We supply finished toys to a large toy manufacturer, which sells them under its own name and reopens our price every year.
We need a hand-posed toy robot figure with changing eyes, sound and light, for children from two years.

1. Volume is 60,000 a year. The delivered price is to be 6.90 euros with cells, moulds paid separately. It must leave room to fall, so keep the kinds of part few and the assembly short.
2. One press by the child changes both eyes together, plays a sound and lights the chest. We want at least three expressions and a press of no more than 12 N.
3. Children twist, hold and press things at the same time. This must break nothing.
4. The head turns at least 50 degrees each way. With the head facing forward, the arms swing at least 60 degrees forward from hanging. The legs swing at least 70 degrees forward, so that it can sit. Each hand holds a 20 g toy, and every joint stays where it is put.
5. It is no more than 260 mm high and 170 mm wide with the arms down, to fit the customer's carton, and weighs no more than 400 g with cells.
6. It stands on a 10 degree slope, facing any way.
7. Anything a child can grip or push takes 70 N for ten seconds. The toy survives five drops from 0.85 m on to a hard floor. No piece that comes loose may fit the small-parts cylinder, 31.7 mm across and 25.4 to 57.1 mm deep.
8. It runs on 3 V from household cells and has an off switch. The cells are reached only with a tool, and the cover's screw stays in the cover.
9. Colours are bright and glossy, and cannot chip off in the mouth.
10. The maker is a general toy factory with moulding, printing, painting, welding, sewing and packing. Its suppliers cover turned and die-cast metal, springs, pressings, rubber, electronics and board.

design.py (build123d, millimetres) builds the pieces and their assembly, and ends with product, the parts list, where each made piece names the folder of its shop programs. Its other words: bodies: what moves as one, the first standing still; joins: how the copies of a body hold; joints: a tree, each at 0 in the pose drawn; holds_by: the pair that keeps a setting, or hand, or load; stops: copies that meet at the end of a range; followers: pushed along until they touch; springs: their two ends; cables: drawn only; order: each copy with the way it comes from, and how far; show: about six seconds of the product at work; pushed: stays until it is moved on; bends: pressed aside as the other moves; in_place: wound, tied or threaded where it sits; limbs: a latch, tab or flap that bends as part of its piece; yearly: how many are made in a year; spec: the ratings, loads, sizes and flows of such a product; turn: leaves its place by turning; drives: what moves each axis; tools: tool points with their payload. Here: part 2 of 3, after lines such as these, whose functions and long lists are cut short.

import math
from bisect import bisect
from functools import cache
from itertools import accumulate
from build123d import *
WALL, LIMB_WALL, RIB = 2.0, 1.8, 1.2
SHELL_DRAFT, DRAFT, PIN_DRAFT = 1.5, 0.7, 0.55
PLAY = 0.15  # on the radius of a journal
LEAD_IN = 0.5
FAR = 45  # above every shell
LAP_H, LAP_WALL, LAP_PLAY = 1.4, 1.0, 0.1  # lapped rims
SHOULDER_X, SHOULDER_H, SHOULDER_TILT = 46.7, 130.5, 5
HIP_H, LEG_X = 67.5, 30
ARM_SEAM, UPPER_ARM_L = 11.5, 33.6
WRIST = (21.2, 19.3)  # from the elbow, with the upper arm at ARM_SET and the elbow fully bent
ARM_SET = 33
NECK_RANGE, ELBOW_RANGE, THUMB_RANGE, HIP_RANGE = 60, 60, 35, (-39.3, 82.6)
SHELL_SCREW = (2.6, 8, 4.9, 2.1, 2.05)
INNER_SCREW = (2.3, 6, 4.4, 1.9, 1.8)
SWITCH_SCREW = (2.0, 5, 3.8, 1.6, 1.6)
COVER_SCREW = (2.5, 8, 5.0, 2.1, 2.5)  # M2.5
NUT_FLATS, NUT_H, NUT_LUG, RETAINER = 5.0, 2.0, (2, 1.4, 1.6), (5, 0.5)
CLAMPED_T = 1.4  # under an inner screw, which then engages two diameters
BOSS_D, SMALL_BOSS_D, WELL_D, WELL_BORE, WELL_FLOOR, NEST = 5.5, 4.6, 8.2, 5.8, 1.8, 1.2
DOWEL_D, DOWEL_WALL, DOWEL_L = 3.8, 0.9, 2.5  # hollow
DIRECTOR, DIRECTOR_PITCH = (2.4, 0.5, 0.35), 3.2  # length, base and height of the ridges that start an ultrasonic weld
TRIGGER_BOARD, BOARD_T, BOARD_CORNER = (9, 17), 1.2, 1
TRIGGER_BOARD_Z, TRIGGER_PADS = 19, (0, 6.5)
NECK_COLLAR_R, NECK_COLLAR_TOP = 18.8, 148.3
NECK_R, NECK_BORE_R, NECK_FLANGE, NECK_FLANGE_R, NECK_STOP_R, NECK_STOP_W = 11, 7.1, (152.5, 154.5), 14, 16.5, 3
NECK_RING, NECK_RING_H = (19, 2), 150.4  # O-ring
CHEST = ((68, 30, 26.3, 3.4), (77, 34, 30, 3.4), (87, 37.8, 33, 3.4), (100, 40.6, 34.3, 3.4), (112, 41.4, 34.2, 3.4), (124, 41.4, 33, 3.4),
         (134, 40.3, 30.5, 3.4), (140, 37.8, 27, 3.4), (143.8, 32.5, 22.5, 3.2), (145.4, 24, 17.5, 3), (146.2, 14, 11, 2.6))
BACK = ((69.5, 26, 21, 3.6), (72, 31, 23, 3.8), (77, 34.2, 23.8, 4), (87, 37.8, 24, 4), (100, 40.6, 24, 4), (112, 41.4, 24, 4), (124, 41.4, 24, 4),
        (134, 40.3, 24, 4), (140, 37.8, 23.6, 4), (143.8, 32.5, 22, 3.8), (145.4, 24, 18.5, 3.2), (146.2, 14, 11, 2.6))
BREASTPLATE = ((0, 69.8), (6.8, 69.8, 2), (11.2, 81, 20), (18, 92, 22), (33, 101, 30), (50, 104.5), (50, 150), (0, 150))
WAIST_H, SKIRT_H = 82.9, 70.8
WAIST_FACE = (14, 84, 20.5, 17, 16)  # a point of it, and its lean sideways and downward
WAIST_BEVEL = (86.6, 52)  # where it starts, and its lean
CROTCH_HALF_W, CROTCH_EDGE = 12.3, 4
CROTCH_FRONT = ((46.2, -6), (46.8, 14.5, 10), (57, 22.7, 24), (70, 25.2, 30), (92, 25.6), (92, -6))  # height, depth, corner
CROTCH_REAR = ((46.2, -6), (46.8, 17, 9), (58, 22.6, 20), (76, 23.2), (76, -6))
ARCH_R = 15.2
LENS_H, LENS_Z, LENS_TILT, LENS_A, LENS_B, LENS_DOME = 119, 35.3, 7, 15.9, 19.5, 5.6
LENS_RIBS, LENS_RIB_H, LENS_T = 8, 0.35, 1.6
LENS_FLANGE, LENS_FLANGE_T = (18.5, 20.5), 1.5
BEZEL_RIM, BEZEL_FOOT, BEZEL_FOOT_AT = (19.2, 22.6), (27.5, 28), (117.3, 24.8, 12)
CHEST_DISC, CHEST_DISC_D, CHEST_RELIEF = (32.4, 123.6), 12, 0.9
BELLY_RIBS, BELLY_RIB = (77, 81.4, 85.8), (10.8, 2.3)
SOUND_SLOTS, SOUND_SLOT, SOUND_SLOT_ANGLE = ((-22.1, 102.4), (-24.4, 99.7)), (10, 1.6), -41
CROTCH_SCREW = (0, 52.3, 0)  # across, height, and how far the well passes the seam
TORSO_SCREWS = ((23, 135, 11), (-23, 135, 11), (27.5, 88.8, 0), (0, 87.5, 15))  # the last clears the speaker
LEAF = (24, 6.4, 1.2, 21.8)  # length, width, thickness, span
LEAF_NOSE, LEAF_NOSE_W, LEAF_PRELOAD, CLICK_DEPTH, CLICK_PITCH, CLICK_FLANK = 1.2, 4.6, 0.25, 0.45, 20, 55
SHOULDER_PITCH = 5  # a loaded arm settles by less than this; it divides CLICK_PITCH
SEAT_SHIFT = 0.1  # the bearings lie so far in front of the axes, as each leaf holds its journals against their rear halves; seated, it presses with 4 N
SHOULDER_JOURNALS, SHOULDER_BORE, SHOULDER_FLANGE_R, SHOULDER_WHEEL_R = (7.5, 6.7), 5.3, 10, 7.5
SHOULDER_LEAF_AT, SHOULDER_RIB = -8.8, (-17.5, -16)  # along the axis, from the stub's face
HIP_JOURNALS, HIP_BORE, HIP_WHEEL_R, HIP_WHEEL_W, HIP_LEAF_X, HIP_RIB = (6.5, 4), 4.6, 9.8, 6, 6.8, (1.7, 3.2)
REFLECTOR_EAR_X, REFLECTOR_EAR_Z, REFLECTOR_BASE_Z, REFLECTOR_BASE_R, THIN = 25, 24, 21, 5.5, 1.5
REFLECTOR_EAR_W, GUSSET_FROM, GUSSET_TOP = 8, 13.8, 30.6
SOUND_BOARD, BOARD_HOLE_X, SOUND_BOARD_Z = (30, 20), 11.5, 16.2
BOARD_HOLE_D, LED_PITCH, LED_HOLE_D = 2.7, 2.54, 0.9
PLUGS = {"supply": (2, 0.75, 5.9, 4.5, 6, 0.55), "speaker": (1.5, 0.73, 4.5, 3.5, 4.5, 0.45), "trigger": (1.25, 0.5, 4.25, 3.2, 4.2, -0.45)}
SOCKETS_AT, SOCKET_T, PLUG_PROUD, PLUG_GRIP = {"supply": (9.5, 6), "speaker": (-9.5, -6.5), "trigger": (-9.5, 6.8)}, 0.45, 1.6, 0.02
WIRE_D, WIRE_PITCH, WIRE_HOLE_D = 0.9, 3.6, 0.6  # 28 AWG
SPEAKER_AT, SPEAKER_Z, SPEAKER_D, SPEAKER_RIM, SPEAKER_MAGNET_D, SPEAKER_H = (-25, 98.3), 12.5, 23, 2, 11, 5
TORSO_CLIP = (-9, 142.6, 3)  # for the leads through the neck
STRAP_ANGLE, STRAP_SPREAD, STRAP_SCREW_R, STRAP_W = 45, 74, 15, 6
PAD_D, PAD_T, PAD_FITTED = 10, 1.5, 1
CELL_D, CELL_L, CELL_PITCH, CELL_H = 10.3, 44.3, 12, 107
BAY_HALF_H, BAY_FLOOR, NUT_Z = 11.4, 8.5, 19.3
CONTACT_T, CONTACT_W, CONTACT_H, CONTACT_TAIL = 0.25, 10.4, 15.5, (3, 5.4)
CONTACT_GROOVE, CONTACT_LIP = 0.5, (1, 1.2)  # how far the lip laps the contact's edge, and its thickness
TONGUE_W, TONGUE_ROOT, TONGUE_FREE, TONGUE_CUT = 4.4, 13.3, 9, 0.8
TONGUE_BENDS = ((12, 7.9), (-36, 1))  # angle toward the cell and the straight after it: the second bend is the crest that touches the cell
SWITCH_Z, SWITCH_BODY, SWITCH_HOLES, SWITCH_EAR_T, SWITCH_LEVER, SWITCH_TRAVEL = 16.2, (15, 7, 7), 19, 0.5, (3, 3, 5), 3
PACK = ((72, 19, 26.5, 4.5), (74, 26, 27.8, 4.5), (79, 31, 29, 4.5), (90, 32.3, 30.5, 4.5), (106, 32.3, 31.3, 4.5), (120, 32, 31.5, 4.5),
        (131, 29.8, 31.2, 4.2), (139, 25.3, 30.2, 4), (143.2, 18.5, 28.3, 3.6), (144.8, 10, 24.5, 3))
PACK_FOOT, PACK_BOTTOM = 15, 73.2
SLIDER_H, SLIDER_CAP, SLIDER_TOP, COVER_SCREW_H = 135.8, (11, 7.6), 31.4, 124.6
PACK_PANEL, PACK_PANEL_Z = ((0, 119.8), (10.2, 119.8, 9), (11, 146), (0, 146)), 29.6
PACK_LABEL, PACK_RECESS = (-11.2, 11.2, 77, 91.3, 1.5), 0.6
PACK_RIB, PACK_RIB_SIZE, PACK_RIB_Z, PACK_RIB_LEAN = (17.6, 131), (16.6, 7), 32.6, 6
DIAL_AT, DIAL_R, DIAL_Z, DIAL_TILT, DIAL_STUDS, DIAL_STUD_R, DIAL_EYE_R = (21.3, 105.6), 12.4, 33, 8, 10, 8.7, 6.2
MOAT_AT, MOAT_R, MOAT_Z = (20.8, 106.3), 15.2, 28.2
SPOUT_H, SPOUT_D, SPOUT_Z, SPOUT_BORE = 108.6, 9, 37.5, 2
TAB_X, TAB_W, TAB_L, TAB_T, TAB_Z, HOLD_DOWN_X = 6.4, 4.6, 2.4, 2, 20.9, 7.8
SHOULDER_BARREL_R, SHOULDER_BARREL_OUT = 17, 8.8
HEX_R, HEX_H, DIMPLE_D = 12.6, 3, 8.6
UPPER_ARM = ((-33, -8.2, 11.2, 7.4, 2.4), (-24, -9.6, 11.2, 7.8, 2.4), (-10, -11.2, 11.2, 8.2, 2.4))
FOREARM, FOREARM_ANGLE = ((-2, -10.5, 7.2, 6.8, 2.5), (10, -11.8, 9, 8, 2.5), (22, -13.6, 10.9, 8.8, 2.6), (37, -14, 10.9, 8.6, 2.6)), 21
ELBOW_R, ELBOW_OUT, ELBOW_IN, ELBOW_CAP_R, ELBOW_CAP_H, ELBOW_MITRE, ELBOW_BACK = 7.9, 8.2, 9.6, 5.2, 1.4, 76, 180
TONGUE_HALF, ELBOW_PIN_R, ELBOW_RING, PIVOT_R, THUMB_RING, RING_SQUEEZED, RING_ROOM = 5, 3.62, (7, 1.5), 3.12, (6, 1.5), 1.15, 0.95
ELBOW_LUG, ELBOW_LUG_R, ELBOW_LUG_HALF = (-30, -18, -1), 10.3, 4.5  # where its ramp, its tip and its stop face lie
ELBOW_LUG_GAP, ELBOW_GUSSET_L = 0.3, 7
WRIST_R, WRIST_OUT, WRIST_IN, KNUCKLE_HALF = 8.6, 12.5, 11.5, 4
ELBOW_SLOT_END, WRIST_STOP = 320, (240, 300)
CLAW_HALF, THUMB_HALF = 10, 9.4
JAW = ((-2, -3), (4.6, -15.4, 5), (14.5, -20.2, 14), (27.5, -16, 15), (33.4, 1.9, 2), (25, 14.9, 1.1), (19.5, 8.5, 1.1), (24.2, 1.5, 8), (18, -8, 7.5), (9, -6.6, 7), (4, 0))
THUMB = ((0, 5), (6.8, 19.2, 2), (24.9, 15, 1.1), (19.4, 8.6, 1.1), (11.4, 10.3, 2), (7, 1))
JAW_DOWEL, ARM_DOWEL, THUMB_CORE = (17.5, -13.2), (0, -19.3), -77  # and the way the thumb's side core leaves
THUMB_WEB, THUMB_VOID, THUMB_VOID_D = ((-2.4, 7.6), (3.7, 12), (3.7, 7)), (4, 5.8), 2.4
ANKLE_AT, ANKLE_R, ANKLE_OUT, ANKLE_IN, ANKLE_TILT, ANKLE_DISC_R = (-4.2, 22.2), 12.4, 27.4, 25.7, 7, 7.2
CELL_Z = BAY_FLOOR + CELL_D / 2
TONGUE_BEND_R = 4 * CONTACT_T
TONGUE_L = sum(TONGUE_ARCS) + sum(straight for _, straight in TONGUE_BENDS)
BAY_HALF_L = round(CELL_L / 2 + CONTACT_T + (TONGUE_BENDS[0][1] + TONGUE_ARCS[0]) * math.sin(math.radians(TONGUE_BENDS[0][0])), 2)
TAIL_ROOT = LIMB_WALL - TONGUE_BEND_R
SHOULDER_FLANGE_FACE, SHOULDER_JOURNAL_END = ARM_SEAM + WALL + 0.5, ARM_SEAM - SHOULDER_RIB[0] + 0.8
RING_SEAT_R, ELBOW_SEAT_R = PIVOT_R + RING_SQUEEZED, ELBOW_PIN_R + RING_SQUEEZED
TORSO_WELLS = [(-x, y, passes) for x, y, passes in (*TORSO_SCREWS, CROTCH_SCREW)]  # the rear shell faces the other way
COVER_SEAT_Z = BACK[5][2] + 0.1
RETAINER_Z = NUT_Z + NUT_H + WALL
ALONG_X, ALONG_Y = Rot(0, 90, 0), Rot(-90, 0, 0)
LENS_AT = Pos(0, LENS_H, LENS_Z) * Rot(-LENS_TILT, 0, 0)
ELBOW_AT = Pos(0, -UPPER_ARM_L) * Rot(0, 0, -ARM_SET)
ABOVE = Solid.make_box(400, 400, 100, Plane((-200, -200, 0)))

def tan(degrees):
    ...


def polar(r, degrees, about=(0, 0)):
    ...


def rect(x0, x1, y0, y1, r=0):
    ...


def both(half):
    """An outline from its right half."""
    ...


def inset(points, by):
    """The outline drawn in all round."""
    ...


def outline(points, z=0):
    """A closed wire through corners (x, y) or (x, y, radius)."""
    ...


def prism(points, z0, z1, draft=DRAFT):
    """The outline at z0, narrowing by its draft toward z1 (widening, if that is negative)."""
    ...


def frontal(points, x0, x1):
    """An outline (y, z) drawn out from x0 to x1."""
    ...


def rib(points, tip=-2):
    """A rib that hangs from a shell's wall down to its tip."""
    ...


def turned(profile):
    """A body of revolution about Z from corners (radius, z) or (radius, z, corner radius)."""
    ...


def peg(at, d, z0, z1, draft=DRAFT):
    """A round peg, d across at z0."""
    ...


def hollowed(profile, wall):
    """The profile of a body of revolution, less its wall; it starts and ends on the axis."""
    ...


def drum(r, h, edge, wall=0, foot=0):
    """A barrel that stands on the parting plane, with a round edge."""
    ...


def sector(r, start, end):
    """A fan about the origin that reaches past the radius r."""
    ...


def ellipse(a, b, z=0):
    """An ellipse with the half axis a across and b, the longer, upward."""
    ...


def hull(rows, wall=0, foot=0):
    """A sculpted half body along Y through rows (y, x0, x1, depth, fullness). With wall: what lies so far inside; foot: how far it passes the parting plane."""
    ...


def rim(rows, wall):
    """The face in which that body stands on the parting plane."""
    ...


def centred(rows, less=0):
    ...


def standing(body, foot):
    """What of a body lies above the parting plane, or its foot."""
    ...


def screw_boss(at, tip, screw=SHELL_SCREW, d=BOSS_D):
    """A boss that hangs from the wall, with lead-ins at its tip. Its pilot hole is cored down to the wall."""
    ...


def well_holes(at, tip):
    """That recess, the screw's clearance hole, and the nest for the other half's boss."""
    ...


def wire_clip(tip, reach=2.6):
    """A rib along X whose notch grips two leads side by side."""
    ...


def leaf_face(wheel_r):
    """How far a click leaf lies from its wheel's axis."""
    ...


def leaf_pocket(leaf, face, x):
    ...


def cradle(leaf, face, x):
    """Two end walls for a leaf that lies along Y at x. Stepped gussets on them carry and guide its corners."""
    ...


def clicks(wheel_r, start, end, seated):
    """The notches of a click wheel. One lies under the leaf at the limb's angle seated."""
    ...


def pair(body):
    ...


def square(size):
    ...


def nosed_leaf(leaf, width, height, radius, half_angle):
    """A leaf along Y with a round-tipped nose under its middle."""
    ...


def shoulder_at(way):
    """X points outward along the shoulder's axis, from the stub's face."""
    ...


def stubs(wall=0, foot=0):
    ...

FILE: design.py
def neck(flange_r, wall=0, foot=0):
    """The collar and its spigot, with the groove for the friction ring, which is stretched over the rounded flange."""
    low, high = NECK_FLANGE
    groove, half = NECK_RING[0] / 2, 0.62 * NECK_RING[1]
    if wall:
        bore, top = NECK_BORE_R + WALL - wall, NECK_COLLAR_TOP - wall
        return standing(ALONG_Y * turned(((0, 139), (NECK_COLLAR_R - wall, 139), (NECK_COLLAR_R - wall, top - 0.3), (bore, top), (bore, high + 2), (0, high + 2))), foot)
    return standing(ALONG_Y * turned(((0, 139), (NECK_COLLAR_R, 139), (NECK_COLLAR_R, NECK_COLLAR_TOP - 0.3, 0.6), (NECK_R, NECK_COLLAR_TOP), (NECK_R, NECK_RING_H - half),
                                      (groove, NECK_RING_H - half + 0.06), (groove, NECK_RING_H + half - 0.06), (NECK_R, NECK_RING_H + half), (NECK_R, low - 0.1), (flange_r, low + 0.1, 0.4),
                                      (flange_r, high - 0.1, 1), (0, high + 0.4))), 0)


def crotch(profile, wall=0, foot=0):
    half = CROTCH_HALF_W - wall
    with BuildPart() as form:
        with BuildSketch(Plane.YZ):
            add(Face(outline(inset(profile, wall))))
        extrude(amount=CROTCH_HALF_W + 1, both=True)
        add(prism(rect(-half, half, 0, LENS_H), -foot, FAR), mode=Mode.INTERSECT)
        top = profile[-1][0] - wall
        fillet([e for e in form.edges() if abs(e.center().X) > half - 1 and e.center().Z > 1 and e.center().Y < top - 0.5], CROTCH_EDGE - wall)
    return form.part


def chest_mask(wall, foot):
    """The breastplate, and the shallower waist below it, with its bevelled lower edge."""
    x, y, z, sideways, downward = WAIST_FACE
    edge = WAIST_BEVEL[0]
    with BuildPart() as mask:
        add(prism(rect(-50, 50, WAIST_H + wall, LENS_H), -foot, FAR, 5))
        for way in (1, -1):
            for lean in (downward, WAIST_BEVEL[1]):
                split(bisect_by=Plane((way * x, edge, z + (edge - y) * tan(downward)), z_dir=(way * tan(sideways), -tan(lean), 1)).offset(-wall), keep=Keep.BOTTOM)
        add(prism(inset(both(BREASTPLATE), wall - 0.5), -foot, FAR, 1))
    return mask.part


def bezel():
    y, z, tilt = BEZEL_FOOT_AT
    return Solid.make_loft([Pos(0, y, z) * Rot(-tilt, 0, 0) * ellipse(*BEZEL_FOOT), LENS_AT * ellipse(*BEZEL_RIM)], ruled=True)


def lens_cone(a, b, z0, z1):
    """An oval cone about the lens's axis, a x b at z0, with draft for the pull of the tilted shell."""
    grows = abs(z1 - z0) * tan(LENS_TILT + 2)
    return LENS_AT * Solid.make_loft([ellipse(a, b, z0), ellipse(a + grows / 3, b + grows, z1)], ruled=True)


def lens_seat():
    return lens_cone(LENS_FLANGE[0] + 0.45, LENS_FLANGE[1] + 0.2, -WALL, -8)


def torso_front_form(wall=0, foot=0):
    with BuildPart() as form:
        add(hull(centred(CHEST), wall, foot))
        add(chest_mask(wall, foot + 1), mode=Mode.INTERSECT)
        add([crotch(CROTCH_FRONT, wall, foot), neck(NECK_FLANGE_R, wall, foot), *stubs(wall, foot)])
    return form.part


def torso_rear_form(wall=0, foot=0):
    with BuildPart() as form:
        add(hull(centred(BACK), wall, foot))
        add(prism(rect(-50, 50, SKIRT_H + wall - 0.5, 160), -foot - 1, FAR, SHELL_DRAFT), mode=Mode.INTERSECT)
        add([crotch(CROTCH_REAR, wall, foot), neck(NECK_FLANGE_R, wall, foot), *stubs(wall, foot)])
        if not wall:  # two lugs on the flange are the neck's stops
            add(neck(NECK_STOP_R) & prism(rect(-FAR, FAR, NECK_FLANGE[0] - 0.5, NECK_FLANGE[1] + 1), -1, NECK_STOP_W + 1, 0))
    return form.part


def torso_notches(way, more=0):
    """The two half-round bearings of each hip and shoulder, the outer with a lead-in. way is 1 in the front half, -1 in the rear."""
    def seats(radii, inner, step, face):
        outer_r, inner_r = (r + PLAY + more for r in radii)
        flare = LEAD_IN + 1
        return Pos(0, 0, way * SEAT_SHIFT) * ALONG_X * turned(((0, inner), (inner_r, inner), (inner_r, step), (outer_r, step), (outer_r, face - LEAD_IN), (outer_r + flare, face + 1), (0, face + 1)))
    hip, shoulder = seats(HIP_JOURNALS, HIP_RIB[0] - 1, HIP_LEAF_X, CROTCH_HALF_W), seats(SHOULDER_JOURNALS, SHOULDER_RIB[0] - 0.8, SHOULDER_LEAF_AT, -0.2)
    return [*pair(Pos(0, HIP_H) * hip), *(shoulder_at(side) * shoulder for side in (1, -1))]


def bearing_ribs(tie_tip):
    """The inner bearing wall of each shoulder, tied to the screw beside it, and of each hip."""
    x, y, _ = TORSO_SCREWS[0]
    tie = rib(rect(x + 2, SHOULDER_X + SHOULDER_RIB[0], y - RIB / 2, y + RIB / 2), tie_tip)
    reach = LEAF[0] / 2 + RIB - 0.2
    hip = prism(rect(*HIP_RIB, HIP_H - reach, HIP_H + reach), -2, FAR, -PIN_DRAFT)
    return [*pair(shoulder_at(1) * prism(rect(*SHOULDER_RIB, -reach, 20), -2, FAR, -PIN_DRAFT)), *pair(tie), *pair(hip)]


def torso_lap(wall0, wall1, more=0):
    band = rim(centred(CHEST), wall0) - rim(centred(CHEST), wall1)
    return [face for x in (1, -1) for face in (band & Face(outline(rect(x * 30, x * FAR, 88 - more, 109 + more)))).faces()]


def sound_slots():
    length, width = SOUND_SLOT
    return [Pos(*at) * Rot(0, 0, SOUND_SLOT_ANGLE) * prism(rect(-length / 2, length / 2, -width / 2, width / 2, width / 2 - 0.1), 27, FAR, -DRAFT) for at in SOUND_SLOTS]


def strap_screws():
    """About the speaker, with X along the strap's line of symmetry."""
    return [polar(STRAP_SCREW_R, way * STRAP_SPREAD) for way in (1, -1)]


def speaker_seat():
    """A closed ring that leads the front of the cone to the sound slots, with three guides for the speaker and two bosses for its strap."""
    r = SPEAKER_D / 2
    with BuildPart() as seat:
        add(peg((0, 0), SPEAKER_D, SPEAKER_Z, FAR, -PIN_DRAFT) - peg((0, 0), SPEAKER_D - 2 * RIB, SPEAKER_Z, FAR, PIN_DRAFT))
        for angle in (STRAP_SPREAD, 180, -STRAP_SPREAD):
            add(Rot(0, 0, angle) * rib(rect(r - 0.6, r + 2.4, -RIB / 2, RIB / 2), SPEAKER_Z + 0.5))
            add(Rot(0, 0, angle) * Rot(90, 0, 0) * prism(((r + 0.1, SPEAKER_Z + 1), (r + 0.1, SPEAKER_Z - 1.2), (r + 0.1 + LEAD_IN, SPEAKER_Z - 1.9), (r + 2.3, SPEAKER_Z - 1.9), (r + 2.3, SPEAKER_Z + 1)), -0.55, 0.55, 0))
        add([screw_boss(at, SPEAKER_Z - SPEAKER_RIM, INNER_SCREW, SMALL_BOSS_D) for at in strap_screws()])
    return Pos(*SPEAKER_AT) * Rot(0, 0, STRAP_ANGLE) * seat.part


def make_torso_front():
    screws, brace = (*TORSO_SCREWS, CROTCH_SCREW), LEAF[0] / 2 + 0.15
    with BuildPart() as inside:
        add([screw_boss(at, at[2] - NEST) for at in screws])
        add(rib(rect(-RIB / 2, RIB / 2, 40, CROTCH_SCREW[1] - 2), 0.3))
        add([rib(rect(x - RIB / 2, x + RIB / 2, 80, y - 2), 0.3) for x, y, passes in TORSO_SCREWS if not passes])
        add(Pos(*TORSO_CLIP[:2]) * Rot(0, 0, 90) * wire_clip(TORSO_CLIP[2], reach=4.8))
        # Inner bearings and cradles for the click leaves of shoulders and hips, and two braces across the crotch
        add(bearing_ribs(TORSO_SCREWS[0][2] + 0.3))
        for way in (1, -1):
            add([shoulder_at(way) * end for end in cradle(LEAF, leaf_face(SHOULDER_WHEEL_R), SHOULDER_LEAF_AT)])
            add([Pos(0, HIP_H) * end for end in cradle(LEAF, leaf_face(HIP_WHEEL_R), way * HIP_LEAF_X)])
            add(rib(rect(-CROTCH_HALF_W, CROTCH_HALF_W, HIP_H + way * brace, HIP_H + way * (brace + RIB))))
        add([screw_boss((way * REFLECTOR_EAR_X, LENS_H), REFLECTOR_EAR_Z, INNER_SCREW, SMALL_BOSS_D) for way in (1, -1)])
        add(speaker_seat())
    with BuildPart() as reliefs:
        with BuildSketch(Plane.XY.offset(12)):
            with Locations(CHEST_DISC, (-CHEST_DISC[0], CHEST_DISC[1])):
                Circle(CHEST_DISC_D / 2)
                Rectangle(1, CHEST_DISC_D + 1, mode=Mode.SUBTRACT)
            with Locations(*((0, y) for y in BELLY_RIBS)):
                RectangleRounded(*BELLY_RIB, 0.5)
        extrude(amount=FAR)
        add(hull(centred(CHEST), -CHEST_RELIEF), mode=Mode.INTERSECT)
    with BuildPart() as torso:
        add(torso_front_form())
        add([bezel(), reliefs.part])
        add(torso_front_form(WALL, 1) - inside.part, mode=Mode.SUBTRACT)
        add([screw_boss(at, -NEST) - ABOVE for at in screws if not at[2]])
        add([lens_seat(), lens_cone(LENS_A + 0.2, LENS_B + 0.2, -WALL - 0.1, 3)], mode=Mode.SUBTRACT)
        add([*torso_notches(1), *sound_slots(), *pair(shoulder_at(1) * leaf_pocket(LEAF, leaf_face(SHOULDER_WHEEL_R), SHOULDER_LEAF_AT))], mode=Mode.SUBTRACT)
        extrude(torso_lap(LAP_WALL + LAP_PLAY, WALL - 0.03), amount=LAP_H, dir=(0, 0, -1))
    return torso.part


def hip_arches(more=0):
    """The openings in the rear shell's skirt that the hip barrels fill."""
    return pair(Pos(0, HIP_H) * ALONG_X * peg((0, 0), 2 * (ARCH_R + more), CROTCH_HALF_W + 0.25 - more / 2, FAR + 5, 0))


def bay(wall=0):
    """The well for the cells."""
    return prism(rect(-BAY_HALF_L - wall, BAY_HALF_L + wall, CELL_H - BAY_HALF_H - wall, CELL_H + BAY_HALF_H + wall, wall), BAY_FLOOR - wall, FAR, -DRAFT)


def contact_guides():
    """The lips behind which the edges of each contact slide, and the web that parts plus from minus."""
    lap, thickness = CONTACT_LIP
    face, edge, gap, top = BAY_HALF_L - CONTACT_GROOVE, CELL_PITCH / 2 + CONTACT_W / 2, CELL_PITCH / 2 - CONTACT_W / 2, BAY_FLOOR + CONTACT_H
    lips = [rect(way * face, way * (face - thickness), CELL_H + up * (edge - lap), CELL_H + up * (BAY_HALF_H + 1)) for way in (1, -1) for up in (1, -1)]
    lips += [rect(-face, thickness - face, CELL_H - gap - lap, CELL_H + gap + lap), rect(-BAY_HALF_L - 1, 0.5 - face, CELL_H - gap + PLAY, CELL_H + gap - PLAY)]
    return [prism(lip, BAY_FLOOR - 0.1, top, PIN_DRAFT) for lip in lips]


def contact_places():
    """Each tongue's end of the well, and its height: the bridge lies at +X, the plus and minus contacts at -X."""
    return [(way, CELL_H + up * CELL_PITCH / 2) for way in (1, -1) for up in (1, -1)]


def slider_outline(more=0, travel=0):
    w, h = SLIDER_CAP
    return rect(-(w + travel) / 2 - more, (w + travel) / 2 + more, -h / 2 - more, h / 2 + more, h / 2 + more - 0.3)


def tab_slots():
    return [prism(rect(way * TAB_X - TAB_W / 2 - 0.2, way * TAB_X + TAB_W / 2 + 0.2, PACK_BOTTOM - 0.15, PACK_BOTTOM + TAB_T + 4.2), TAB_Z - 1, FAR, 0) for way in (1, -1)]


def nut_lugs(staked):
    """Two lugs beside the nut's pocket, which a hot tool folds over the nut."""
    width, thickness, height = NUT_LUG
    outer = NUT_FLATS / 2 + thickness
    inner, high = (outer - thickness * height, 1) if staked else (outer - thickness, height)
    return [prism(rect(way * inner, way * outer, COVER_SCREW_H - width / 2, COVER_SCREW_H + width / 2), NUT_Z - high, NUT_Z, 0) for way in (1, -1)]


def make_torso_rear(staked=True):
    sleeve_end = SWITCH_Z + 1.8
    with BuildPart() as inside:
        add([peg(at, WELL_D, -at[2] if at[2] else -2, FAR, -1) for at in TORSO_WELLS])
        add(rib(rect(-2.5, 2.5, 40, CROTCH_SCREW[1])))
        add([*bearing_ribs(SHOULDER_JOURNALS[1] / 2 + 1), bay(LIMB_WALL)])
        add([rib(rect(way * (CROTCH_HALF_W - WALL + 0.1), way * (CROTCH_HALF_W - 0.1), SKIRT_H, WAIST_H + WALL)) for way in (1, -1)])
        # Guide of the slider, posts of the switch, and the nut's pocket
        add(Pos(0, SLIDER_H) * rib(slider_outline(0.2 + RIB, SWITCH_TRAVEL), sleeve_end))
        add([peg((way * SWITCH_HOLES / 2, SLIDER_H), SMALL_BOSS_D - 0.4, SWITCH_Z, FAR, -DRAFT) for way in (1, -1)])
        add(peg((0, COVER_SCREW_H), WELL_D, NUT_Z, FAR, -DRAFT))
        add(rib(rect(-TAB_X - TAB_W / 2 - 1, TAB_X + TAB_W / 2 + 1, PACK_BOTTOM - 5, PACK_BOTTOM - 0.1), TAB_Z + 0.1))
    with BuildPart() as torso:
        add(torso_rear_form())
        add(torso_rear_form(WALL, 1) - inside.part, mode=Mode.SUBTRACT)
        add([peg(at, WELL_D, -at[2], 0.5, -1) for at in TORSO_WELLS if at[2]])
        add([*torso_notches(-1), *hip_arches()], mode=Mode.SUBTRACT)
        add([hole for at in TORSO_WELLS for hole in well_holes(at, -at[2])], mode=Mode.SUBTRACT)
        # Battery well: its ends rise above the contacts; a rib between the cells, guides for the contacts and slots for their tails
        add(pair(prism(rect(BAY_HALF_L - 2.5, BAY_HALF_L + LIMB_WALL, CELL_H - BAY_HALF_H - LIMB_WALL, CELL_H + BAY_HALF_H + LIMB_WALL, 0.8), BACK[5][2] - 2.5, BAY_FLOOR + CONTACT_H + 0.4)))
        add(bay().cut(prism(rect(-18, 18, CELL_H - 0.65, CELL_H + 0.65), BAY_FLOOR - 1, CELL_Z), *contact_guides()), mode=Mode.SUBTRACT)
        add([prism(rect(way * (BAY_HALF_L - 1.1), way * BAY_HALF_L, y - CONTACT_TAIL[0] / 2 - 0.05, y + CONTACT_TAIL[0] / 2 + 0.05), BAY_FLOOR - 3, BAY_FLOOR + 0.5, 0) for way, y in contact_places()], mode=Mode.SUBTRACT)
        add([Pos(0, SLIDER_H) * prism(slider_outline(0.2, SWITCH_TRAVEL), sleeve_end - 0.1, FAR, -DRAFT), *tab_slots()], mode=Mode.SUBTRACT)
        add([peg((way * SWITCH_HOLES / 2, SLIDER_H), SWITCH_SCREW[4], SWITCH_Z, SWITCH_Z + 5.8, 0) for way in (1, -1)], mode=Mode.SUBTRACT)
        # Pocket of the nut, and recess for the washer that keeps the cover's screw captive
        with BuildSketch(Plane.XY.offset(NUT_Z)):
            with Locations((0, COVER_SCREW_H)):
                RegularPolygon(NUT_FLATS / 2 + 0.03, 6, major_radius=False, rotation=30)
        extrude(amount=NUT_H, mode=Mode.SUBTRACT)
        add([peg((0, COVER_SCREW_H), COVER_SCREW[0] + 0.3, NUT_Z, FAR, 0), peg((0, COVER_SCREW_H), RETAINER[0] + 0.4, RETAINER_Z, FAR, -DRAFT)], mode=Mode.SUBTRACT)
        add(nut_lugs(staked))
        extrude(torso_lap(LAP_WALL, WALL + 0.6, 0.3), amount=LAP_H + 0.2, dir=(0, 0, 1), mode=Mode.SUBTRACT)
    return torso.part


def pack_hull(wall=0, foot=0):
    return Pos(0, 0, PACK_FOOT) * hull(centred(PACK, PACK_FOOT), wall, foot)


def dial_at(way):
    return Pos(way * DIAL_AT[0], DIAL_AT[1], DIAL_Z) * Rot(0, way * DIAL_TILT, 0)


def pack_form(wall=0, foot=0):
    with BuildPart() as form:
        add(pack_hull(wall, foot))
        add(prism(rect(-50, 50, PACK_BOTTOM + wall - 0.3, 160), PACK_FOOT - 2, FAR, SHELL_DRAFT), mode=Mode.INTERSECT)
        # The dish round slider and screw, and the moats in which the dials stand
        add(prism(inset(both(PACK_PANEL), -0.6 * wall), PACK_PANEL_Z - wall, PACK_PANEL_Z + 3, -25), mode=Mode.SUBTRACT)
        add(pair(peg(MOAT_AT, 2 * (MOAT_R + wall), MOAT_Z - wall, PACK_PANEL_Z + 3, -3)), mode=Mode.SUBTRACT)
        for way in (1, -1):
            with BuildPart() as dial:
                add(peg((way * DIAL_AT[0], DIAL_AT[1]), 2 * (DIAL_R + 1 - wall), PACK_FOOT - foot, FAR, 3))
                split(bisect_by=Plane(dial_at(way)).offset(-wall), keep=Keep.BOTTOM)
                fillet(dial.faces().sort_by(Axis.Z)[-1].edges(), max(1.4 - wall, 0.4))
        add(Pos(0, SPOUT_H) * turned(((0, 26), (SPOUT_D / 2 + 0.6 - wall, 26), (SPOUT_D / 2 - 0.6 - wall, SPOUT_Z - 2 - wall, max(2 - wall, 0.4)), (0, SPOUT_Z - 1.6 - wall))))
    return form.part


def pack_window():
    return Pos(0, SLIDER_H) * prism(slider_outline(0.3, SWITCH_TRAVEL), 26, FAR, -2)


def cover_bore():
    return peg((0, COVER_SCREW_H), WELL_BORE - 0.2, COVER_SEAT_Z + THIN, FAR, -1)


def make_backpack():
    length, width = PACK_RIB_SIZE
    pills = [Pos(way * PACK_RIB[0], PACK_RIB[1]) * Rot(0, 0, way * PACK_RIB_LEAN) for way in (1, -1)]
    pill_outline = rect(-width / 2, width / 2, -length / 2, length / 2, width / 2 - 0.2)
    with BuildPart() as pill:
        add(prism(inset(pill_outline, -0.3), 27, PACK_RIB_Z, 8))
        fillet(pill.faces().sort_by(Axis.Z)[-1].edges(), 1.6)
    with BuildPart() as pack:
        add(pack_form())
        add(prism(rect(*PACK_LABEL), 26, FAR, 0) - pack_hull(PACK_RECESS, 1), mode=Mode.SUBTRACT)
        add([place * pill.part for place in pills])
        add(peg((0, SPOUT_H), SPOUT_BORE + 2.4, SPOUT_Z - 2.5, SPOUT_Z, 8))
        for way in (1, -1):
            add([dial_at(way) * Pos(*polar(DIAL_STUD_R, 360 * k / DIAL_STUDS), -0.7) * Solid.make_sphere(1.6, angle1=0) for k in range(DIAL_STUDS)])
            add(dial_at(way) * peg((0, 0), 2 * DIAL_EYE_R, -0.6, 0.2, -30), mode=Mode.SUBTRACT)
        add(pack_form(LIMB_WALL, 1) - peg((0, COVER_SCREW_H), WELL_D, COVER_SEAT_Z, FAR, -1), mode=Mode.SUBTRACT)
        add([place * prism(inset(pill_outline, LIMB_WALL), 25, PACK_RIB_Z - WALL, 3) for place in pills], mode=Mode.SUBTRACT)
        add(hull(centred(BACK), -0.08), mode=Mode.SUBTRACT)
        add([pack_window(), cover_bore(), peg((0, COVER_SCREW_H), COVER_SCREW[0] + 0.1, 20, FAR, 0), peg((0, SPOUT_H), SPOUT_BORE, 28, FAR, 0)], mode=Mode.SUBTRACT)
        # Two ribs that reach into the well and hold the cells down
        add(pair(prism(rect(HOLD_DOWN_X - RIB / 2, HOLD_DOWN_X + RIB / 2, CELL_H - 8.5, CELL_H + 8.5), CELL_Z + CELL_D / 2 + 0.25, MOAT_Z - 0.5, -DRAFT)))
        # Two tabs that hook behind the rear shell's wall
        for way in (1, -1):
            with BuildSketch(Plane.YZ.offset(way * TAB_X)):
                y = PACK_BOTTOM - 0.05
                add(Face(outline(((y, 25), (y, TAB_Z), (y - TAB_L, TAB_Z - 0.1), (y - TAB_L, TAB_Z - TAB_T + 0.4), (y + TAB_T - 0.1, TAB_Z - TAB_T, 1), (y + TAB_T + 0.1, 25)))))
            extrude(amount=TAB_W / 2, both=True)
    return pack.part


def make_slider_cap():
    w, h = SLIDER_CAP
    with BuildPart() as slider:
        add(prism(slider_outline(), SWITCH_Z + 0.2, SLIDER_TOP))
        fillet(slider.faces().sort_by(Axis.Z)[-1].edges(), 1.2)
        # Flange, and the socket for the switch's lever
        with BuildSketch(Plane.XY.offset(SWITCH_Z + 0.2)):
            RectangleRounded(w + 0.4, h + 2.6, 1)
        extrude(amount=1.4)
        add(prism(square(SWITCH_LEVER[0] - 0.04), SWITCH_Z, SWITCH_Z + SWITCH_LEVER[2] + 0.5, 0), mode=Mode.SUBTRACT)
        add(prism(square(SWITCH_LEVER[0] - 0.04), SWITCH_Z + SWITCH_LEVER[2] + 0.5, SLIDER_TOP - WALL), mode=Mode.SUBTRACT)
    return slider.part


def make_chest_lens():
    """Z = 0 is the bezel's rim. The dome carries concentric ribs."""
    bow = (LENS_B ** 2 + LENS_DOME ** 2) / (2 * LENS_DOME)
    dome = lambda r, more=0: (r, LENS_DOME - bow + math.sqrt(bow ** 2 - r ** 2) + more)
    pitch = (LENS_B - 0.1) / LENS_RIBS
    with BuildPart() as lens:
        with BuildSketch(Plane.XZ):
            with BuildLine():
                for k in range(LENS_RIBS):
                    ThreePointArc(dome(k * pitch), dome((k + 0.5) * pitch, LENS_RIB_H * (k > 0)), dome((k + 1) * pitch))
                skirt = Polyline(dome(LENS_RIBS * pitch), (LENS_B, -WALL - 0.5), (LENS_B, -WALL - 1), (LENS_B - LENS_T, -WALL - 1), dome(LENS_B - LENS_T - 0.1, -LENS_T))
                ThreePointArc(skirt @ 1, dome(LENS_B / 2, -LENS_T), dome(0, -LENS_T))
                Line(dome(0, -LENS_T), dome(0))
            make_face()
        revolve(axis=Axis.Z)
        scale(by=(LENS_A / LENS_B, 1, 1), about=(0, 0, 0))
        with BuildSketch(Plane.XY.offset(-WALL)):
            Ellipse(*LENS_FLANGE)
            Ellipse(LENS_A - LENS_T + 0.5, LENS_B - LENS_T + 0.3, mode=Mode.SUBTRACT)
        extrude(amount=-LENS_FLANGE_T)
    return lens.part


def reflector_cup(wall=0):
    a, b = LENS_FLANGE[0] - 0.2 - 1.6 * wall, LENS_FLANGE[1] - 0.4 - 1.6 * wall
    r, z = REFLECTOR_BASE_R - 0.4 * wall, REFLECTOR_BASE_Z + wall
    mouth = -WALL - LENS_FLANGE_T
    return Solid.make_loft([Pos(0, LENS_H) * ellipse(r, r + 0.5, z), *([LENS_AT * ellipse(a, b, mouth + 0.1)] if wall else [LENS_AT * ellipse(a - 0.2, b - 0.2, mouth - 1), LENS_AT * ellipse(a, b, mouth)])], ruled=True)


def make_reflector():
    leg_x, ear_end, foot = LENS_FLANGE[0] + 0.1, REFLECTOR_EAR_X + 3.2, REFLECTOR_EAR_Z - CLAMPED_T
    under_lens = LENS_AT * prism(square(60), -WALL - LENS_FLANGE_T, -FAR, 0)
    with BuildPart() as reflector:
        add(reflector_cup())
        for way in (1, -1):  # ears, with gussets that carry a push on the lens
            ear = rect(way * (leg_x - 1.8), way * ear_end, LENS_H - REFLECTOR_EAR_W / 2, LENS_H + REFLECTOR_EAR_W / 2)
            with BuildSketch(Plane.XZ.offset(-LENS_H)):
                add(Face(outline([(way * x, z) for x, z in ((leg_x - 1, foot), (ear_end - 0.5, foot), (ear_end - 0.5, REFLECTOR_EAR_Z + 0.8), (leg_x - 1, GUSSET_TOP))])))
            wedge = extrude(amount=REFLECTOR_EAR_W, both=True, mode=Mode.PRIVATE)
            for up in (1, -1):
                edges = (LENS_H + up * (REFLECTOR_EAR_W / 2 - RIB), LENS_H + up * REFLECTOR_EAR_W / 2)
                add(wedge & prism(rect(0, way * FAR, *edges), REFLECTOR_EAR_Z - 0.1, GUSSET_TOP + 1))
                add(prism(rect(way * GUSSET_FROM, way * (leg_x - 1), *edges), foot, GUSSET_TOP, -DRAFT))
            add(prism(rect(way * (BOARD_HOLE_X + 1.5), way * (leg_x - 1), LENS_H - RIB / 2, LENS_H + RIB / 2), foot, GUSSET_TOP, -DRAFT))
            add(prism(ear, foot, FAR, -DRAFT) & prism(rect(-leg_x, leg_x, 0, 2 * LENS_H), foot, FAR) & under_lens)
            add(prism(ear, foot, REFLECTOR_EAR_Z, -DRAFT))
            add(peg((way * BOARD_HOLE_X, LENS_H), SMALL_BOSS_D, SOUND_BOARD_Z + BOARD_T, 28.5, -DRAFT))
        add(reflector_cup(THIN), mode=Mode.SUBTRACT)
        add(peg((0, LENS_H), 6.2, REFLECTOR_BASE_Z - 1, 26, 0), mode=Mode.SUBTRACT)
        for way in (1, -1):
            add(peg((way * REFLECTOR_EAR_X, LENS_H), INNER_SCREW[0] + 0.2, 20, 26, 0), mode=Mode.SUBTRACT)
            add(peg((way * BOARD_HOLE_X, LENS_H), INNER_SCREW[4] + 0.06, SOUND_BOARD_Z, 24.4, PIN_DRAFT), mode=Mode.SUBTRACT)
    return reflector.part


def make_click_leaf():
    return nosed_leaf(LEAF, LEAF_NOSE_W, LEAF_NOSE, 0.15, 90 - CLICK_FLANK)


def make_speaker_strap():
    """Z = 0 lies on the speaker's bosses; the cup centres its magnet and presses on it through a foam pad."""
    rise, inner = SPEAKER_H - SPEAKER_RIM + PAD_FITTED, SPEAKER_MAGNET_D / 2 + 0.1
    with BuildPart() as strap:
        with BuildSketch():
            for way in (1, -1):
                with Locations(polar(STRAP_SCREW_R / 2, way * STRAP_SPREAD)):
                    SlotCenterToCenter(STRAP_SCREW_R, STRAP_W, rotation=way * STRAP_SPREAD)
        extrude(amount=CLAMPED_T)
        add(turned(((0, 0), (inner + 2.6, 0), (inner + 2.5, CLAMPED_T), (inner + THIN, THIN + 0.7), (inner + THIN - 0.1, rise + THIN, 1), (0, rise + THIN))))
        add(turned(((0, 0), (inner + 1.4, 0), (inner + 0.05, 1.1), (inner, rise), (0, rise))), mode=Mode.SUBTRACT)
        with Locations(*((*at, CLAMPED_T) for at in strap_screws())):
            Hole(INNER_SCREW[0] / 2 + 0.1)
    return strap.part


def contact_outline(places, tail):
    """The flat of a battery contact, with a tail of that length under each tongue."""
    half = CONTACT_TAIL[0] / 2
    x0, x1 = places[0] - CONTACT_W / 2, places[-1] + CONTACT_W / 2
    tails = [(x + u, v) for x in places for u, v in ((-half, 0), (-half, -tail), (half, -tail), (half, 0))]
    return (x0, 0, 0.5), *tails, (x1, 0, 0.5), (x1, CONTACT_H, 1), (x0, CONTACT_H, 1)


def tongue_cut(x):
    """The slot that frees a tongue on three sides."""
    half, tip = TONGUE_W / 2, TONGUE_ROOT - TONGUE_L
    right = ((half, tip), (half, TONGUE_ROOT + 0.4), (half + TONGUE_CUT, TONGUE_ROOT + 0.4), (half + TONGUE_CUT, tip - TONGUE_CUT))
    return [(x + u, v) for u, v in both(right)]


def bent_end(root, bends):
    """The section of a strip that leaves the flat at the height root, downward. bends: each angle toward the cell, and the straight after it."""
    spot, heading, r = (root, CONTACT_T / 2), 180, TONGUE_BEND_R + CONTACT_T / 2
    across = lambda spot, heading: [polar(CONTACT_T / 2, heading + side, spot) for side in (90, -90)]
    with BuildSketch() as section:
        with BuildLine():
            Line(*across(spot, heading))
            for angle, straight in bends:
                inward = -math.copysign(90, angle)
                centre, headings = polar(r, heading + inward, spot), [heading - share * angle for share in (0, 0.5, 1)]
                arc = [polar(-r, way + inward, centre) for way in headings]
                spot, heading = polar(straight, headings[-1], arc[-1]), headings[-1]
                for *points, end in zip(*map(across, (*arc, spot), (*headings, heading))):
                    ThreePointArc(*points)
                    Line(points[-1], end)
            Line(*across(spot, heading))
        make_face()
    return section.sketch

def contact(places, fitted=True):
    """Stamped strip with a sprung tongue for each cell. Its edges slide in the well's grooves; its tails pass the floor and are bent over there."""
    width, length = CONTACT_TAIL
    with BuildPart() as strip:
        with BuildSketch():
            add(Face(outline(contact_outline(places, TAIL_ROOT if fitted else length))))
            for x in places:
                add(Face(outline(tongue_cut(x))), mode=Mode.SUBTRACT)
                add(Face(outline(rect(x - TONGUE_W / 2, x + TONGUE_W / 2, TONGUE_ROOT - TONGUE_L, TONGUE_ROOT))), mode=Mode.SUBTRACT)
        extrude(amount=CONTACT_T, dir=(0, 0, 1))
        for x in places:
            extrude(Plane.YZ.offset(x) * bent_end(TONGUE_ROOT, TONGUE_BENDS), amount=TONGUE_W / 2, both=True)
            if fitted:
                extrude(Plane.YZ.offset(x) * bent_end(-TAIL_ROOT, [(90, length - TAIL_ROOT - math.pi / 2 * (TONGUE_BEND_R + CONTACT_T / 2))]), amount=width / 2, both=True)
    return strip.part


def make_cell_contact():
    return contact((0,))


def make_bridge_contact():
    return contact((-CELL_PITCH / 2, CELL_PITCH / 2))


def make_sound_board():
    with BuildPart() as board:
        with BuildSketch():
            RectangleRounded(*SOUND_BOARD, BOARD_CORNER)
            with Locations((BOARD_HOLE_X, 0), (-BOARD_HOLE_X, 0)):
                Circle(BOARD_HOLE_D / 2, mode=Mode.SUBTRACT)
            with GridLocations(LED_PITCH, 0, 2, 1):
                Circle(LED_HOLE_D / 2, mode=Mode.SUBTRACT)
            for name, (pitch, hole, *_) in PLUGS.items():
                with Locations(SOCKETS_AT[name]), GridLocations(pitch, 0, 2, 1):
                    Circle(hole / 2, mode=Mode.SUBTRACT)
        extrude(amount=BOARD_T)
    return board.part


def make_trigger_board():
    with BuildPart() as board:
        with BuildSketch():
            RectangleRounded(*TRIGGER_BOARD, BOARD_CORNER)
            with Locations(TRIGGER_PADS), GridLocations(WIRE_PITCH, 0, 2, 1):
                Circle(WIRE_HOLE_D / 2, mode=Mode.SUBTRACT)
        extrude(amount=BOARD_T)
    return board.part


# Arms and legs. Each half is drawn as it lies in its mould; the other side's is its mirror image.


def dowel(at, inner, d=DOWEL_D):
    """A tube that is cored to the wall and locates two halves: the outer half's passes the seam and enters the inner half's. Both have lead-ins."""
    grows = FAR * tan(DRAFT)
    if inner:
        r = d / 2 + 0.05
        return Pos(*at) * turned(((r + 0.3, 0), (r + DOWEL_WALL, 0), (r + DOWEL_WALL + grows, FAR), (r - grows, FAR), (r, 0.4)))
    r, less = d / 2, DOWEL_L * tan(DRAFT)
    return Pos(*at) * turned(((r - DOWEL_WALL, -DOWEL_L), (r - 0.35, -DOWEL_L), (r - less, LEAD_IN - DOWEL_L), (r, 0), (r + 0.1, 0), (r + 0.1 + grows, FAR), (r - DOWEL_WALL - less - grows, FAR)))


def hub(journal_r, barrel_r, top):
    """Inside a barrel the journal runs on to the seam, and six ribs tie it to the wall."""
    return [peg((0, 0), 2 * journal_r - 1, 0, top, -1), *(Rot(0, 0, 30 + 60 * k) * prism(rect(journal_r - 1, barrel_r, -0.5, 0.5), 0.3, top, -DRAFT) for k in range(6))]


def hub_bore(r, end):
    """The bore of a journal, which takes the outer half's dowel."""
    return turned(((0, 0), (r + 0.3, 0), (r, 0.4), (r - end * tan(DRAFT), end), (0, end)))


def directors(half):
    """A broken ridge along the middle of the rim, which starts the ultrasonic weld and melts into the seam."""
    length, base, height = DIRECTOR
    seam = max((face for face in half.faces().filter_by(Plane.XY) if abs(face.center().Z) < 0.001), key=lambda face: face.area)
    ridge, edge, ridges = frontal(((-base / 2, 0), (0, -height), (base / 2, 0)), -length / 2, length / 2), seam.outer_wire(), []
    count = int(edge.length / DIRECTOR_PITCH)
    for k in range(count):
        a, b = (edge.position_at((k + share) / count) for share in (0.1, 0.9))
        for side in (1, -1):
            place = Plane((a + b) / 2, x_dir=side * (b - a), z_dir=(0, 0, 1)).location * Pos(0, LIMB_WALL / 2)
            if (b - a).length > length and all(seam.is_inside((place * Pos(u * length / 2, v * base)).position) for u in (-1, 1) for v in (-1, 1)):
                ridges.append(place * ridge)
    return ridges


def shoulder_barrel(inner, wall=0, foot=0):
    r = SHOULDER_BARREL_R
    if inner:
        face = ARM_SEAM - 0.1
        profile = ((0, -9), (r + 0.5, -9), (r - 0.7, face - 0.3, 0.8), (0, face + 0.1))
    else:
        profile = ((0, -9), (r + 0.3, -9), (r - 0.25, SHOULDER_BARREL_OUT - 2, 2), (HEX_R + 1, SHOULDER_BARREL_OUT, 2), (0, SHOULDER_BARREL_OUT + 0.1))
    return standing(turned(hollowed(profile, wall)), foot)


def mitre(wall=0, foot=0):
    """What lies between the upper arm's two end faces, about the elbow."""
    return prism(inset(sector(40, ELBOW_MITRE + 0.3, ELBOW_BACK), wall), -foot, FAR / 3, 1)


def upper_arm_form(inner, wall=0, foot=0):
    with BuildPart() as form:
        add(hull(UPPER_ARM, wall, foot))
        # The tube ends in a mitre and a hollow round the elbow's barrel
        add(ELBOW_AT * mitre(wall, foot), mode=Mode.INTERSECT)
        add(ELBOW_AT * peg((0, 0), 2 * (ELBOW_R + 0.25 + wall), -2, FAR, -1), mode=Mode.SUBTRACT)
        add(shoulder_barrel(inner, wall, foot))
        if not inner:
            with BuildPart() as nut:
                add(prism([(*polar(HEX_R + 0.4 - 1.15 * wall, 60 * k), 1) for k in range(6)], SHOULDER_BARREL_OUT - 3, SHOULDER_BARREL_OUT + HEX_H - wall, 3))
                fillet(nut.faces().sort_by(Axis.Z)[-1].edges(), 0.6)
                add(turned(((0, SHOULDER_BARREL_OUT + HEX_H - 1.4 - wall), (DIMPLE_D / 2 - 0.5 + wall, SHOULDER_BARREL_OUT + HEX_H - 1.4 - wall, 0.8), (DIMPLE_D / 2 + 0.6 + wall, 15), (0, 15))), mode=Mode.SUBTRACT)
    return form.part


def shoulder_journal():
    """From the barrel inward: outer journal, retaining flange, click wheel, inner journal."""
    (outer, inner), face = SHOULDER_JOURNALS, SHOULDER_FLANGE_FACE
    start, step, end = ARM_SEAM - 1, ARM_SEAM - SHOULDER_LEAF_AT + LEAF[1] / 2 + 0.4, SHOULDER_JOURNAL_END
    with BuildPart() as journal:
        add(turned(((0, start), (outer + 2, start), (outer + 2, ARM_SEAM - 0.3), (outer, ARM_SEAM - 0.3, 0.6), (outer, face), (SHOULDER_FLANGE_R - LEAD_IN, face),
                    (SHOULDER_FLANGE_R, face + LEAD_IN), (SHOULDER_FLANGE_R, face + WALL), (SHOULDER_WHEEL_R + 0.05, face + WALL), (SHOULDER_WHEEL_R - 0.05, step), (inner + 0.03, step + 1),
                    (inner - 0.03, end - 0.4), (inner - 0.4, end), (0, end))))
        for more in range(0, CLICK_PITCH, SHOULDER_PITCH):  # cut in turns, as neighbouring notches meet outside the wheel
            add(clicks(SHOULDER_WHEEL_R, face + WALL, step + 1, ARM_SET + more), mode=Mode.SUBTRACT)
    return journal.part


def elbow_eye():
    """A full ring with the chamber for its friction ring, and the lug that stops the open elbow. The lug's back follows the hollow of the bent forearm."""
    ramp, tip, stop = ELBOW_LUG
    r, bore = ELBOW_R - 0.2, ELBOW_PIN_R + 0.12
    with BuildPart() as eye:
        add(turned(((ELBOW_SEAT_R, 0), (r + 0.04, 0), (r - 0.04, TONGUE_HALF), (bore + 0.45, TONGUE_HALF), (bore + 0.05, TONGUE_HALF - 0.4), (bore, RING_ROOM), (ELBOW_SEAT_R, RING_ROOM))))
        add((peg((0, 0), 2 * (ELBOW_R + 1), 0, TONGUE_HALF, 0) - peg((0, 0), 2 * r - 1, 0, TONGUE_HALF, 0)) & mitre())
        lug = prism((polar(r - 0.5, ramp), (*polar(ELBOW_LUG_R, tip), 0.6), (*polar(ELBOW_LUG_R, stop), 0.3), polar(r - 0.5, stop)), 0, ELBOW_LUG_HALF, PIN_DRAFT)
        add(lug & forearm_tube(LIMB_WALL + ELBOW_LUG_GAP, 1))
    return eye.part


@cache
def upper_arm(inner):
    tubes = [dowel(ARM_DOWEL, inner)] if inner else [dowel(ARM_DOWEL, inner), dowel((0, 0), inner, 2 * SHOULDER_BORE - 0.1)]
    spine = [prism(rect(-0.5, 0.5, y0, y1), 0, FAR, -PIN_DRAFT) for y0, y1 in ((-UPPER_ARM_L, ARM_DOWEL[1] - DOWEL_D / 2 - inner * 0.6 + 0.3), (ARM_DOWEL[1] + DOWEL_D / 2 + inner * 0.6 - 0.3, -SHOULDER_BORE - inner + 0.5))]
    ribs = [piece for piece in hub(SHOULDER_JOURNALS[0], SHOULDER_BARREL_R, ARM_SEAM) if piece.center().Y > -SHOULDER_BARREL_R / 2] if inner else []
    with BuildPart() as half:
        add(upper_arm_form(inner))
        add(upper_arm_form(inner, LIMB_WALL, 1).cut(*tubes, *spine, *ribs), mode=Mode.SUBTRACT)
        add(ELBOW_AT * elbow_eye())
        if inner:
            add(shoulder_journal())
            add(hub_bore(SHOULDER_BORE, SHOULDER_JOURNAL_END), mode=Mode.SUBTRACT)
        else:
            add([tube - ABOVE for tube in tubes])
    return half.part


def jaw(wall=0, foot=0):
    with BuildPart() as form:
        add(Pos(*WRIST) * prism(inset(JAW, wall), -foot, CLAW_HALF - wall, 1))
        if not wall:
            fillet(form.faces().sort_by(Axis.Z)[-1].edges(), 0.8)
    return form.part


def forearm_tube(wall=0, foot=0):
    """The cone from the elbow's mitre to the wrist boss and the fixed jaw."""
    wx, wy = WRIST
    limit = ((0, 0), (0, -20), (wx + 20, -20), (wx + 20, wy - 13), (wx + 9, wy - 11), (wx, wy), (wx - 4, wy + 14), polar(30, ELBOW_MITRE - 0.3))
    return (Rot(0, 0, FOREARM_ANGLE - 90) * hull(FOREARM, wall, foot)) & prism(inset(limit, wall), -foot - 0.5, FAR / 3, 1)


def forearm_barrels(inner, wall=0, foot=0):
    return [drum(ELBOW_R, ELBOW_IN if inner else ELBOW_OUT, 1.6, wall, foot), Pos(*WRIST) * drum(WRIST_R, WRIST_IN if inner else WRIST_OUT, 1.8, wall, foot)]


def forearm_slots(more=0):
    """The rooms in which the elbow's eye with its lug, and the thumb's knuckle, turn; what stays of the wrist barrel's wall is the thumb's stop."""
    slots = [((0, 0), ELBOW_R + 2.2, TONGUE_HALF + PLAY, ELBOW_BACK, ELBOW_SLOT_END),
             (WRIST, WRIST_R + 0.2, KNUCKLE_HALF + PLAY, WRIST_STOP[1], WRIST_STOP[0] + 360)]
    return [peg((0, 0), 2 * (ELBOW_R + 0.15 + more), -1, TONGUE_HALF + PLAY + more, PIN_DRAFT),
            *(Pos(*at) * (peg((0, 0), 2 * (r + more), -1, h + more, PIN_DRAFT) & prism(sector(r, start, end), -1, FAR / 3, PIN_DRAFT)) for at, r, h, start, end in slots)]


def wrist_bore():
    return peg(WRIST, WELL_BORE - 0.4, 1.1 + WELL_FLOOR, FAR, -1)


@cache
def forearm(inner):
    tube, land = dowel((WRIST[0] + JAW_DOWEL[0], WRIST[1] + JAW_DOWEL[1]), inner), 2 * (RING_SEAT_R - PLAY)
    pin_end, socket_end = -(ELBOW_IN - LIMB_WALL - 0.2), ELBOW_IN - LIMB_WALL
    with BuildPart() as room:
        add([forearm_tube(LIMB_WALL, 1), jaw(LIMB_WALL, 1)])
        add([peg((0, 0), 2 * ELBOW_R - 0.7, -2, FAR, -PIN_DRAFT), peg(WRIST, 2 * WRIST_R - 0.7, -2, FAR, -PIN_DRAFT), tube], mode=Mode.SUBTRACT)
        # The block behind the mitre stops the elbow's lug, and a gusset beside the lug's path ties it to the wall
        stop, clear = ELBOW_LUG[2] + ELBOW_RANGE + 0.25, ELBOW_LUG_R + ELBOW_LUG_GAP
        block = (0, 0), (clear, 0), (clear, -ELBOW_GUSSET_L), (clear + RIB, -ELBOW_GUSSET_L), (clear + RIB, 0), polar(ELBOW_LUG_R + 5, ELBOW_MITRE - stop)
        add(Rot(0, 0, stop) * prism(block, -1.1, FAR / 3, -PIN_DRAFT), mode=Mode.SUBTRACT)
        add(forearm_barrels(inner, LIMB_WALL, 1))
    with BuildPart() as half:
        add([forearm_tube(), jaw(), *forearm_barrels(inner)])
        if not inner:
            add(drum(ELBOW_CAP_R + 0.3, ELBOW_OUT + ELBOW_CAP_H, 0.8))
        add(room.part, mode=Mode.SUBTRACT)
        add(forearm_slots(), mode=Mode.SUBTRACT)
        # Pivots of elbow and thumb. The elbow's pin is cemented into the inner half's socket, and so ties the fork shut
        add(peg(WRIST, land, 1.1, WRIST_IN - 0.4, -PIN_DRAFT))
        if inner:
            add(peg((0, 0), 2 * ELBOW_PIN_R + 2.6, TONGUE_HALF + PLAY, ELBOW_IN - 1, -DRAFT))
            add([peg((0, 0), 2 * ELBOW_PIN_R + 0.05, 0, socket_end, PIN_DRAFT), wrist_bore(), peg(WRIST, SHELL_SCREW[0] + 0.2, 0, 5, 0)], mode=Mode.SUBTRACT)
        else:
            add(tube - ABOVE)
            r, top = ELBOW_PIN_R, ELBOW_OUT - 1
            add(turned(((0, pin_end), (r - LEAD_IN, pin_end), (r + pin_end * tan(PIN_DRAFT), pin_end + 0.7), (r + 0.055, TONGUE_HALF + PLAY), (r + 1.2, TONGUE_HALF + PLAY), (r + 1.25, top), (0, top))))
            add(peg((0, 0), 2 * (r - 1.7), pin_end, ELBOW_OUT + ELBOW_CAP_H - LIMB_WALL, PIN_DRAFT), mode=Mode.SUBTRACT)
            add(Pos(*WRIST) * turned(((0, -1.1), (PIVOT_R - 0.4, -1.1), (PIVOT_R, -0.6), (PIVOT_R, 2), (0, 2))))
            add(peg(WRIST, SHELL_SCREW[4] + 0.06, -2, WRIST_OUT - LIMB_WALL, PIN_DRAFT), mode=Mode.SUBTRACT)
    return half.part


def thumb_pocket(more=0):
    """The hollow that a side core leaves in the thumb, open toward the claw's bore."""
    half = THUMB_HALF - LIMB_WALL
    pocket = Plane((0, 0, 0), x_dir=polar(1, THUMB_CORE + 90), z_dir=polar(1, THUMB_CORE))
    return (pocket * prism(rect(WRIST_R + 0.9, 20.6, -half, half, 0.8), -16, more, -PIN_DRAFT)) & prism(inset((*THUMB[:3], (60, -90), (0, -90)), LIMB_WALL), -FAR, FAR, 0)


def make_thumb():
    """Its neck is solid, and meets the jaw in a fillet and a web; a pin cores the knuckle's thickest place."""
    r = WRIST_R + 0.3
    with BuildPart() as thumb:
        add(prism(THUMB, 0, THUMB_HALF, 1))
        fillet(thumb.faces().sort_by(Axis.Z)[-1].edges(), 0.8)
        add(turned(((0, KNUCKLE_HALF), (r, KNUCKLE_HALF, 0.6), (r + 0.15, THUMB_HALF + 1), (0, THUMB_HALF + 1))), mode=Mode.SUBTRACT)
        add(peg((0, 0), 2 * (WRIST_R - 0.2), 0, KNUCKLE_HALF, 1))
        add(prism(THUMB_WEB, 0, KNUCKLE_HALF, 1))
        relief = peg((0, 0), 2 * WRIST_R, 0, KNUCKLE_HALF, 0) - peg((0, 0), 2 * (WRIST_R - LIMB_WALL - 0.25), 0, KNUCKLE_HALF, 1)
        add(relief & prism(sector(WRIST_R, WRIST_STOP[0] - THUMB_RANGE - 0.5, WRIST_STOP[1] + 3), 0, KNUCKLE_HALF, 0), mode=Mode.SUBTRACT)
        # The bore's long lead-in eases it over the friction ring
        add(turned(((0, 0), (RING_SEAT_R, 0), (RING_SEAT_R + 0.04, KNUCKLE_HALF - 1), (RING_SEAT_R + 0.6, KNUCKLE_HALF), (0, KNUCKLE_HALF))), mode=Mode.SUBTRACT)
        add(peg(THUMB_VOID, THUMB_VOID_D, 0, KNUCKLE_HALF + 0.2, -PIN_DRAFT), mode=Mode.SUBTRACT)
        mirror(about=Plane.XY)
        add(thumb_pocket(), mode=Mode.SUBTRACT)
    return thumb.part


def ankle_at(inner):
    return Pos(*ANKLE_AT, ANKLE_IN if inner else ANKLE_OUT) * Rot(-ANKLE_TILT, 0, 0)


def sole(wall=0):
    """All above the sole, which rises from the seam by its draft."""
    return prism(rect(-60, 60, wall - 3 * tan(0.6), 100), -3, FAR, 0.6)
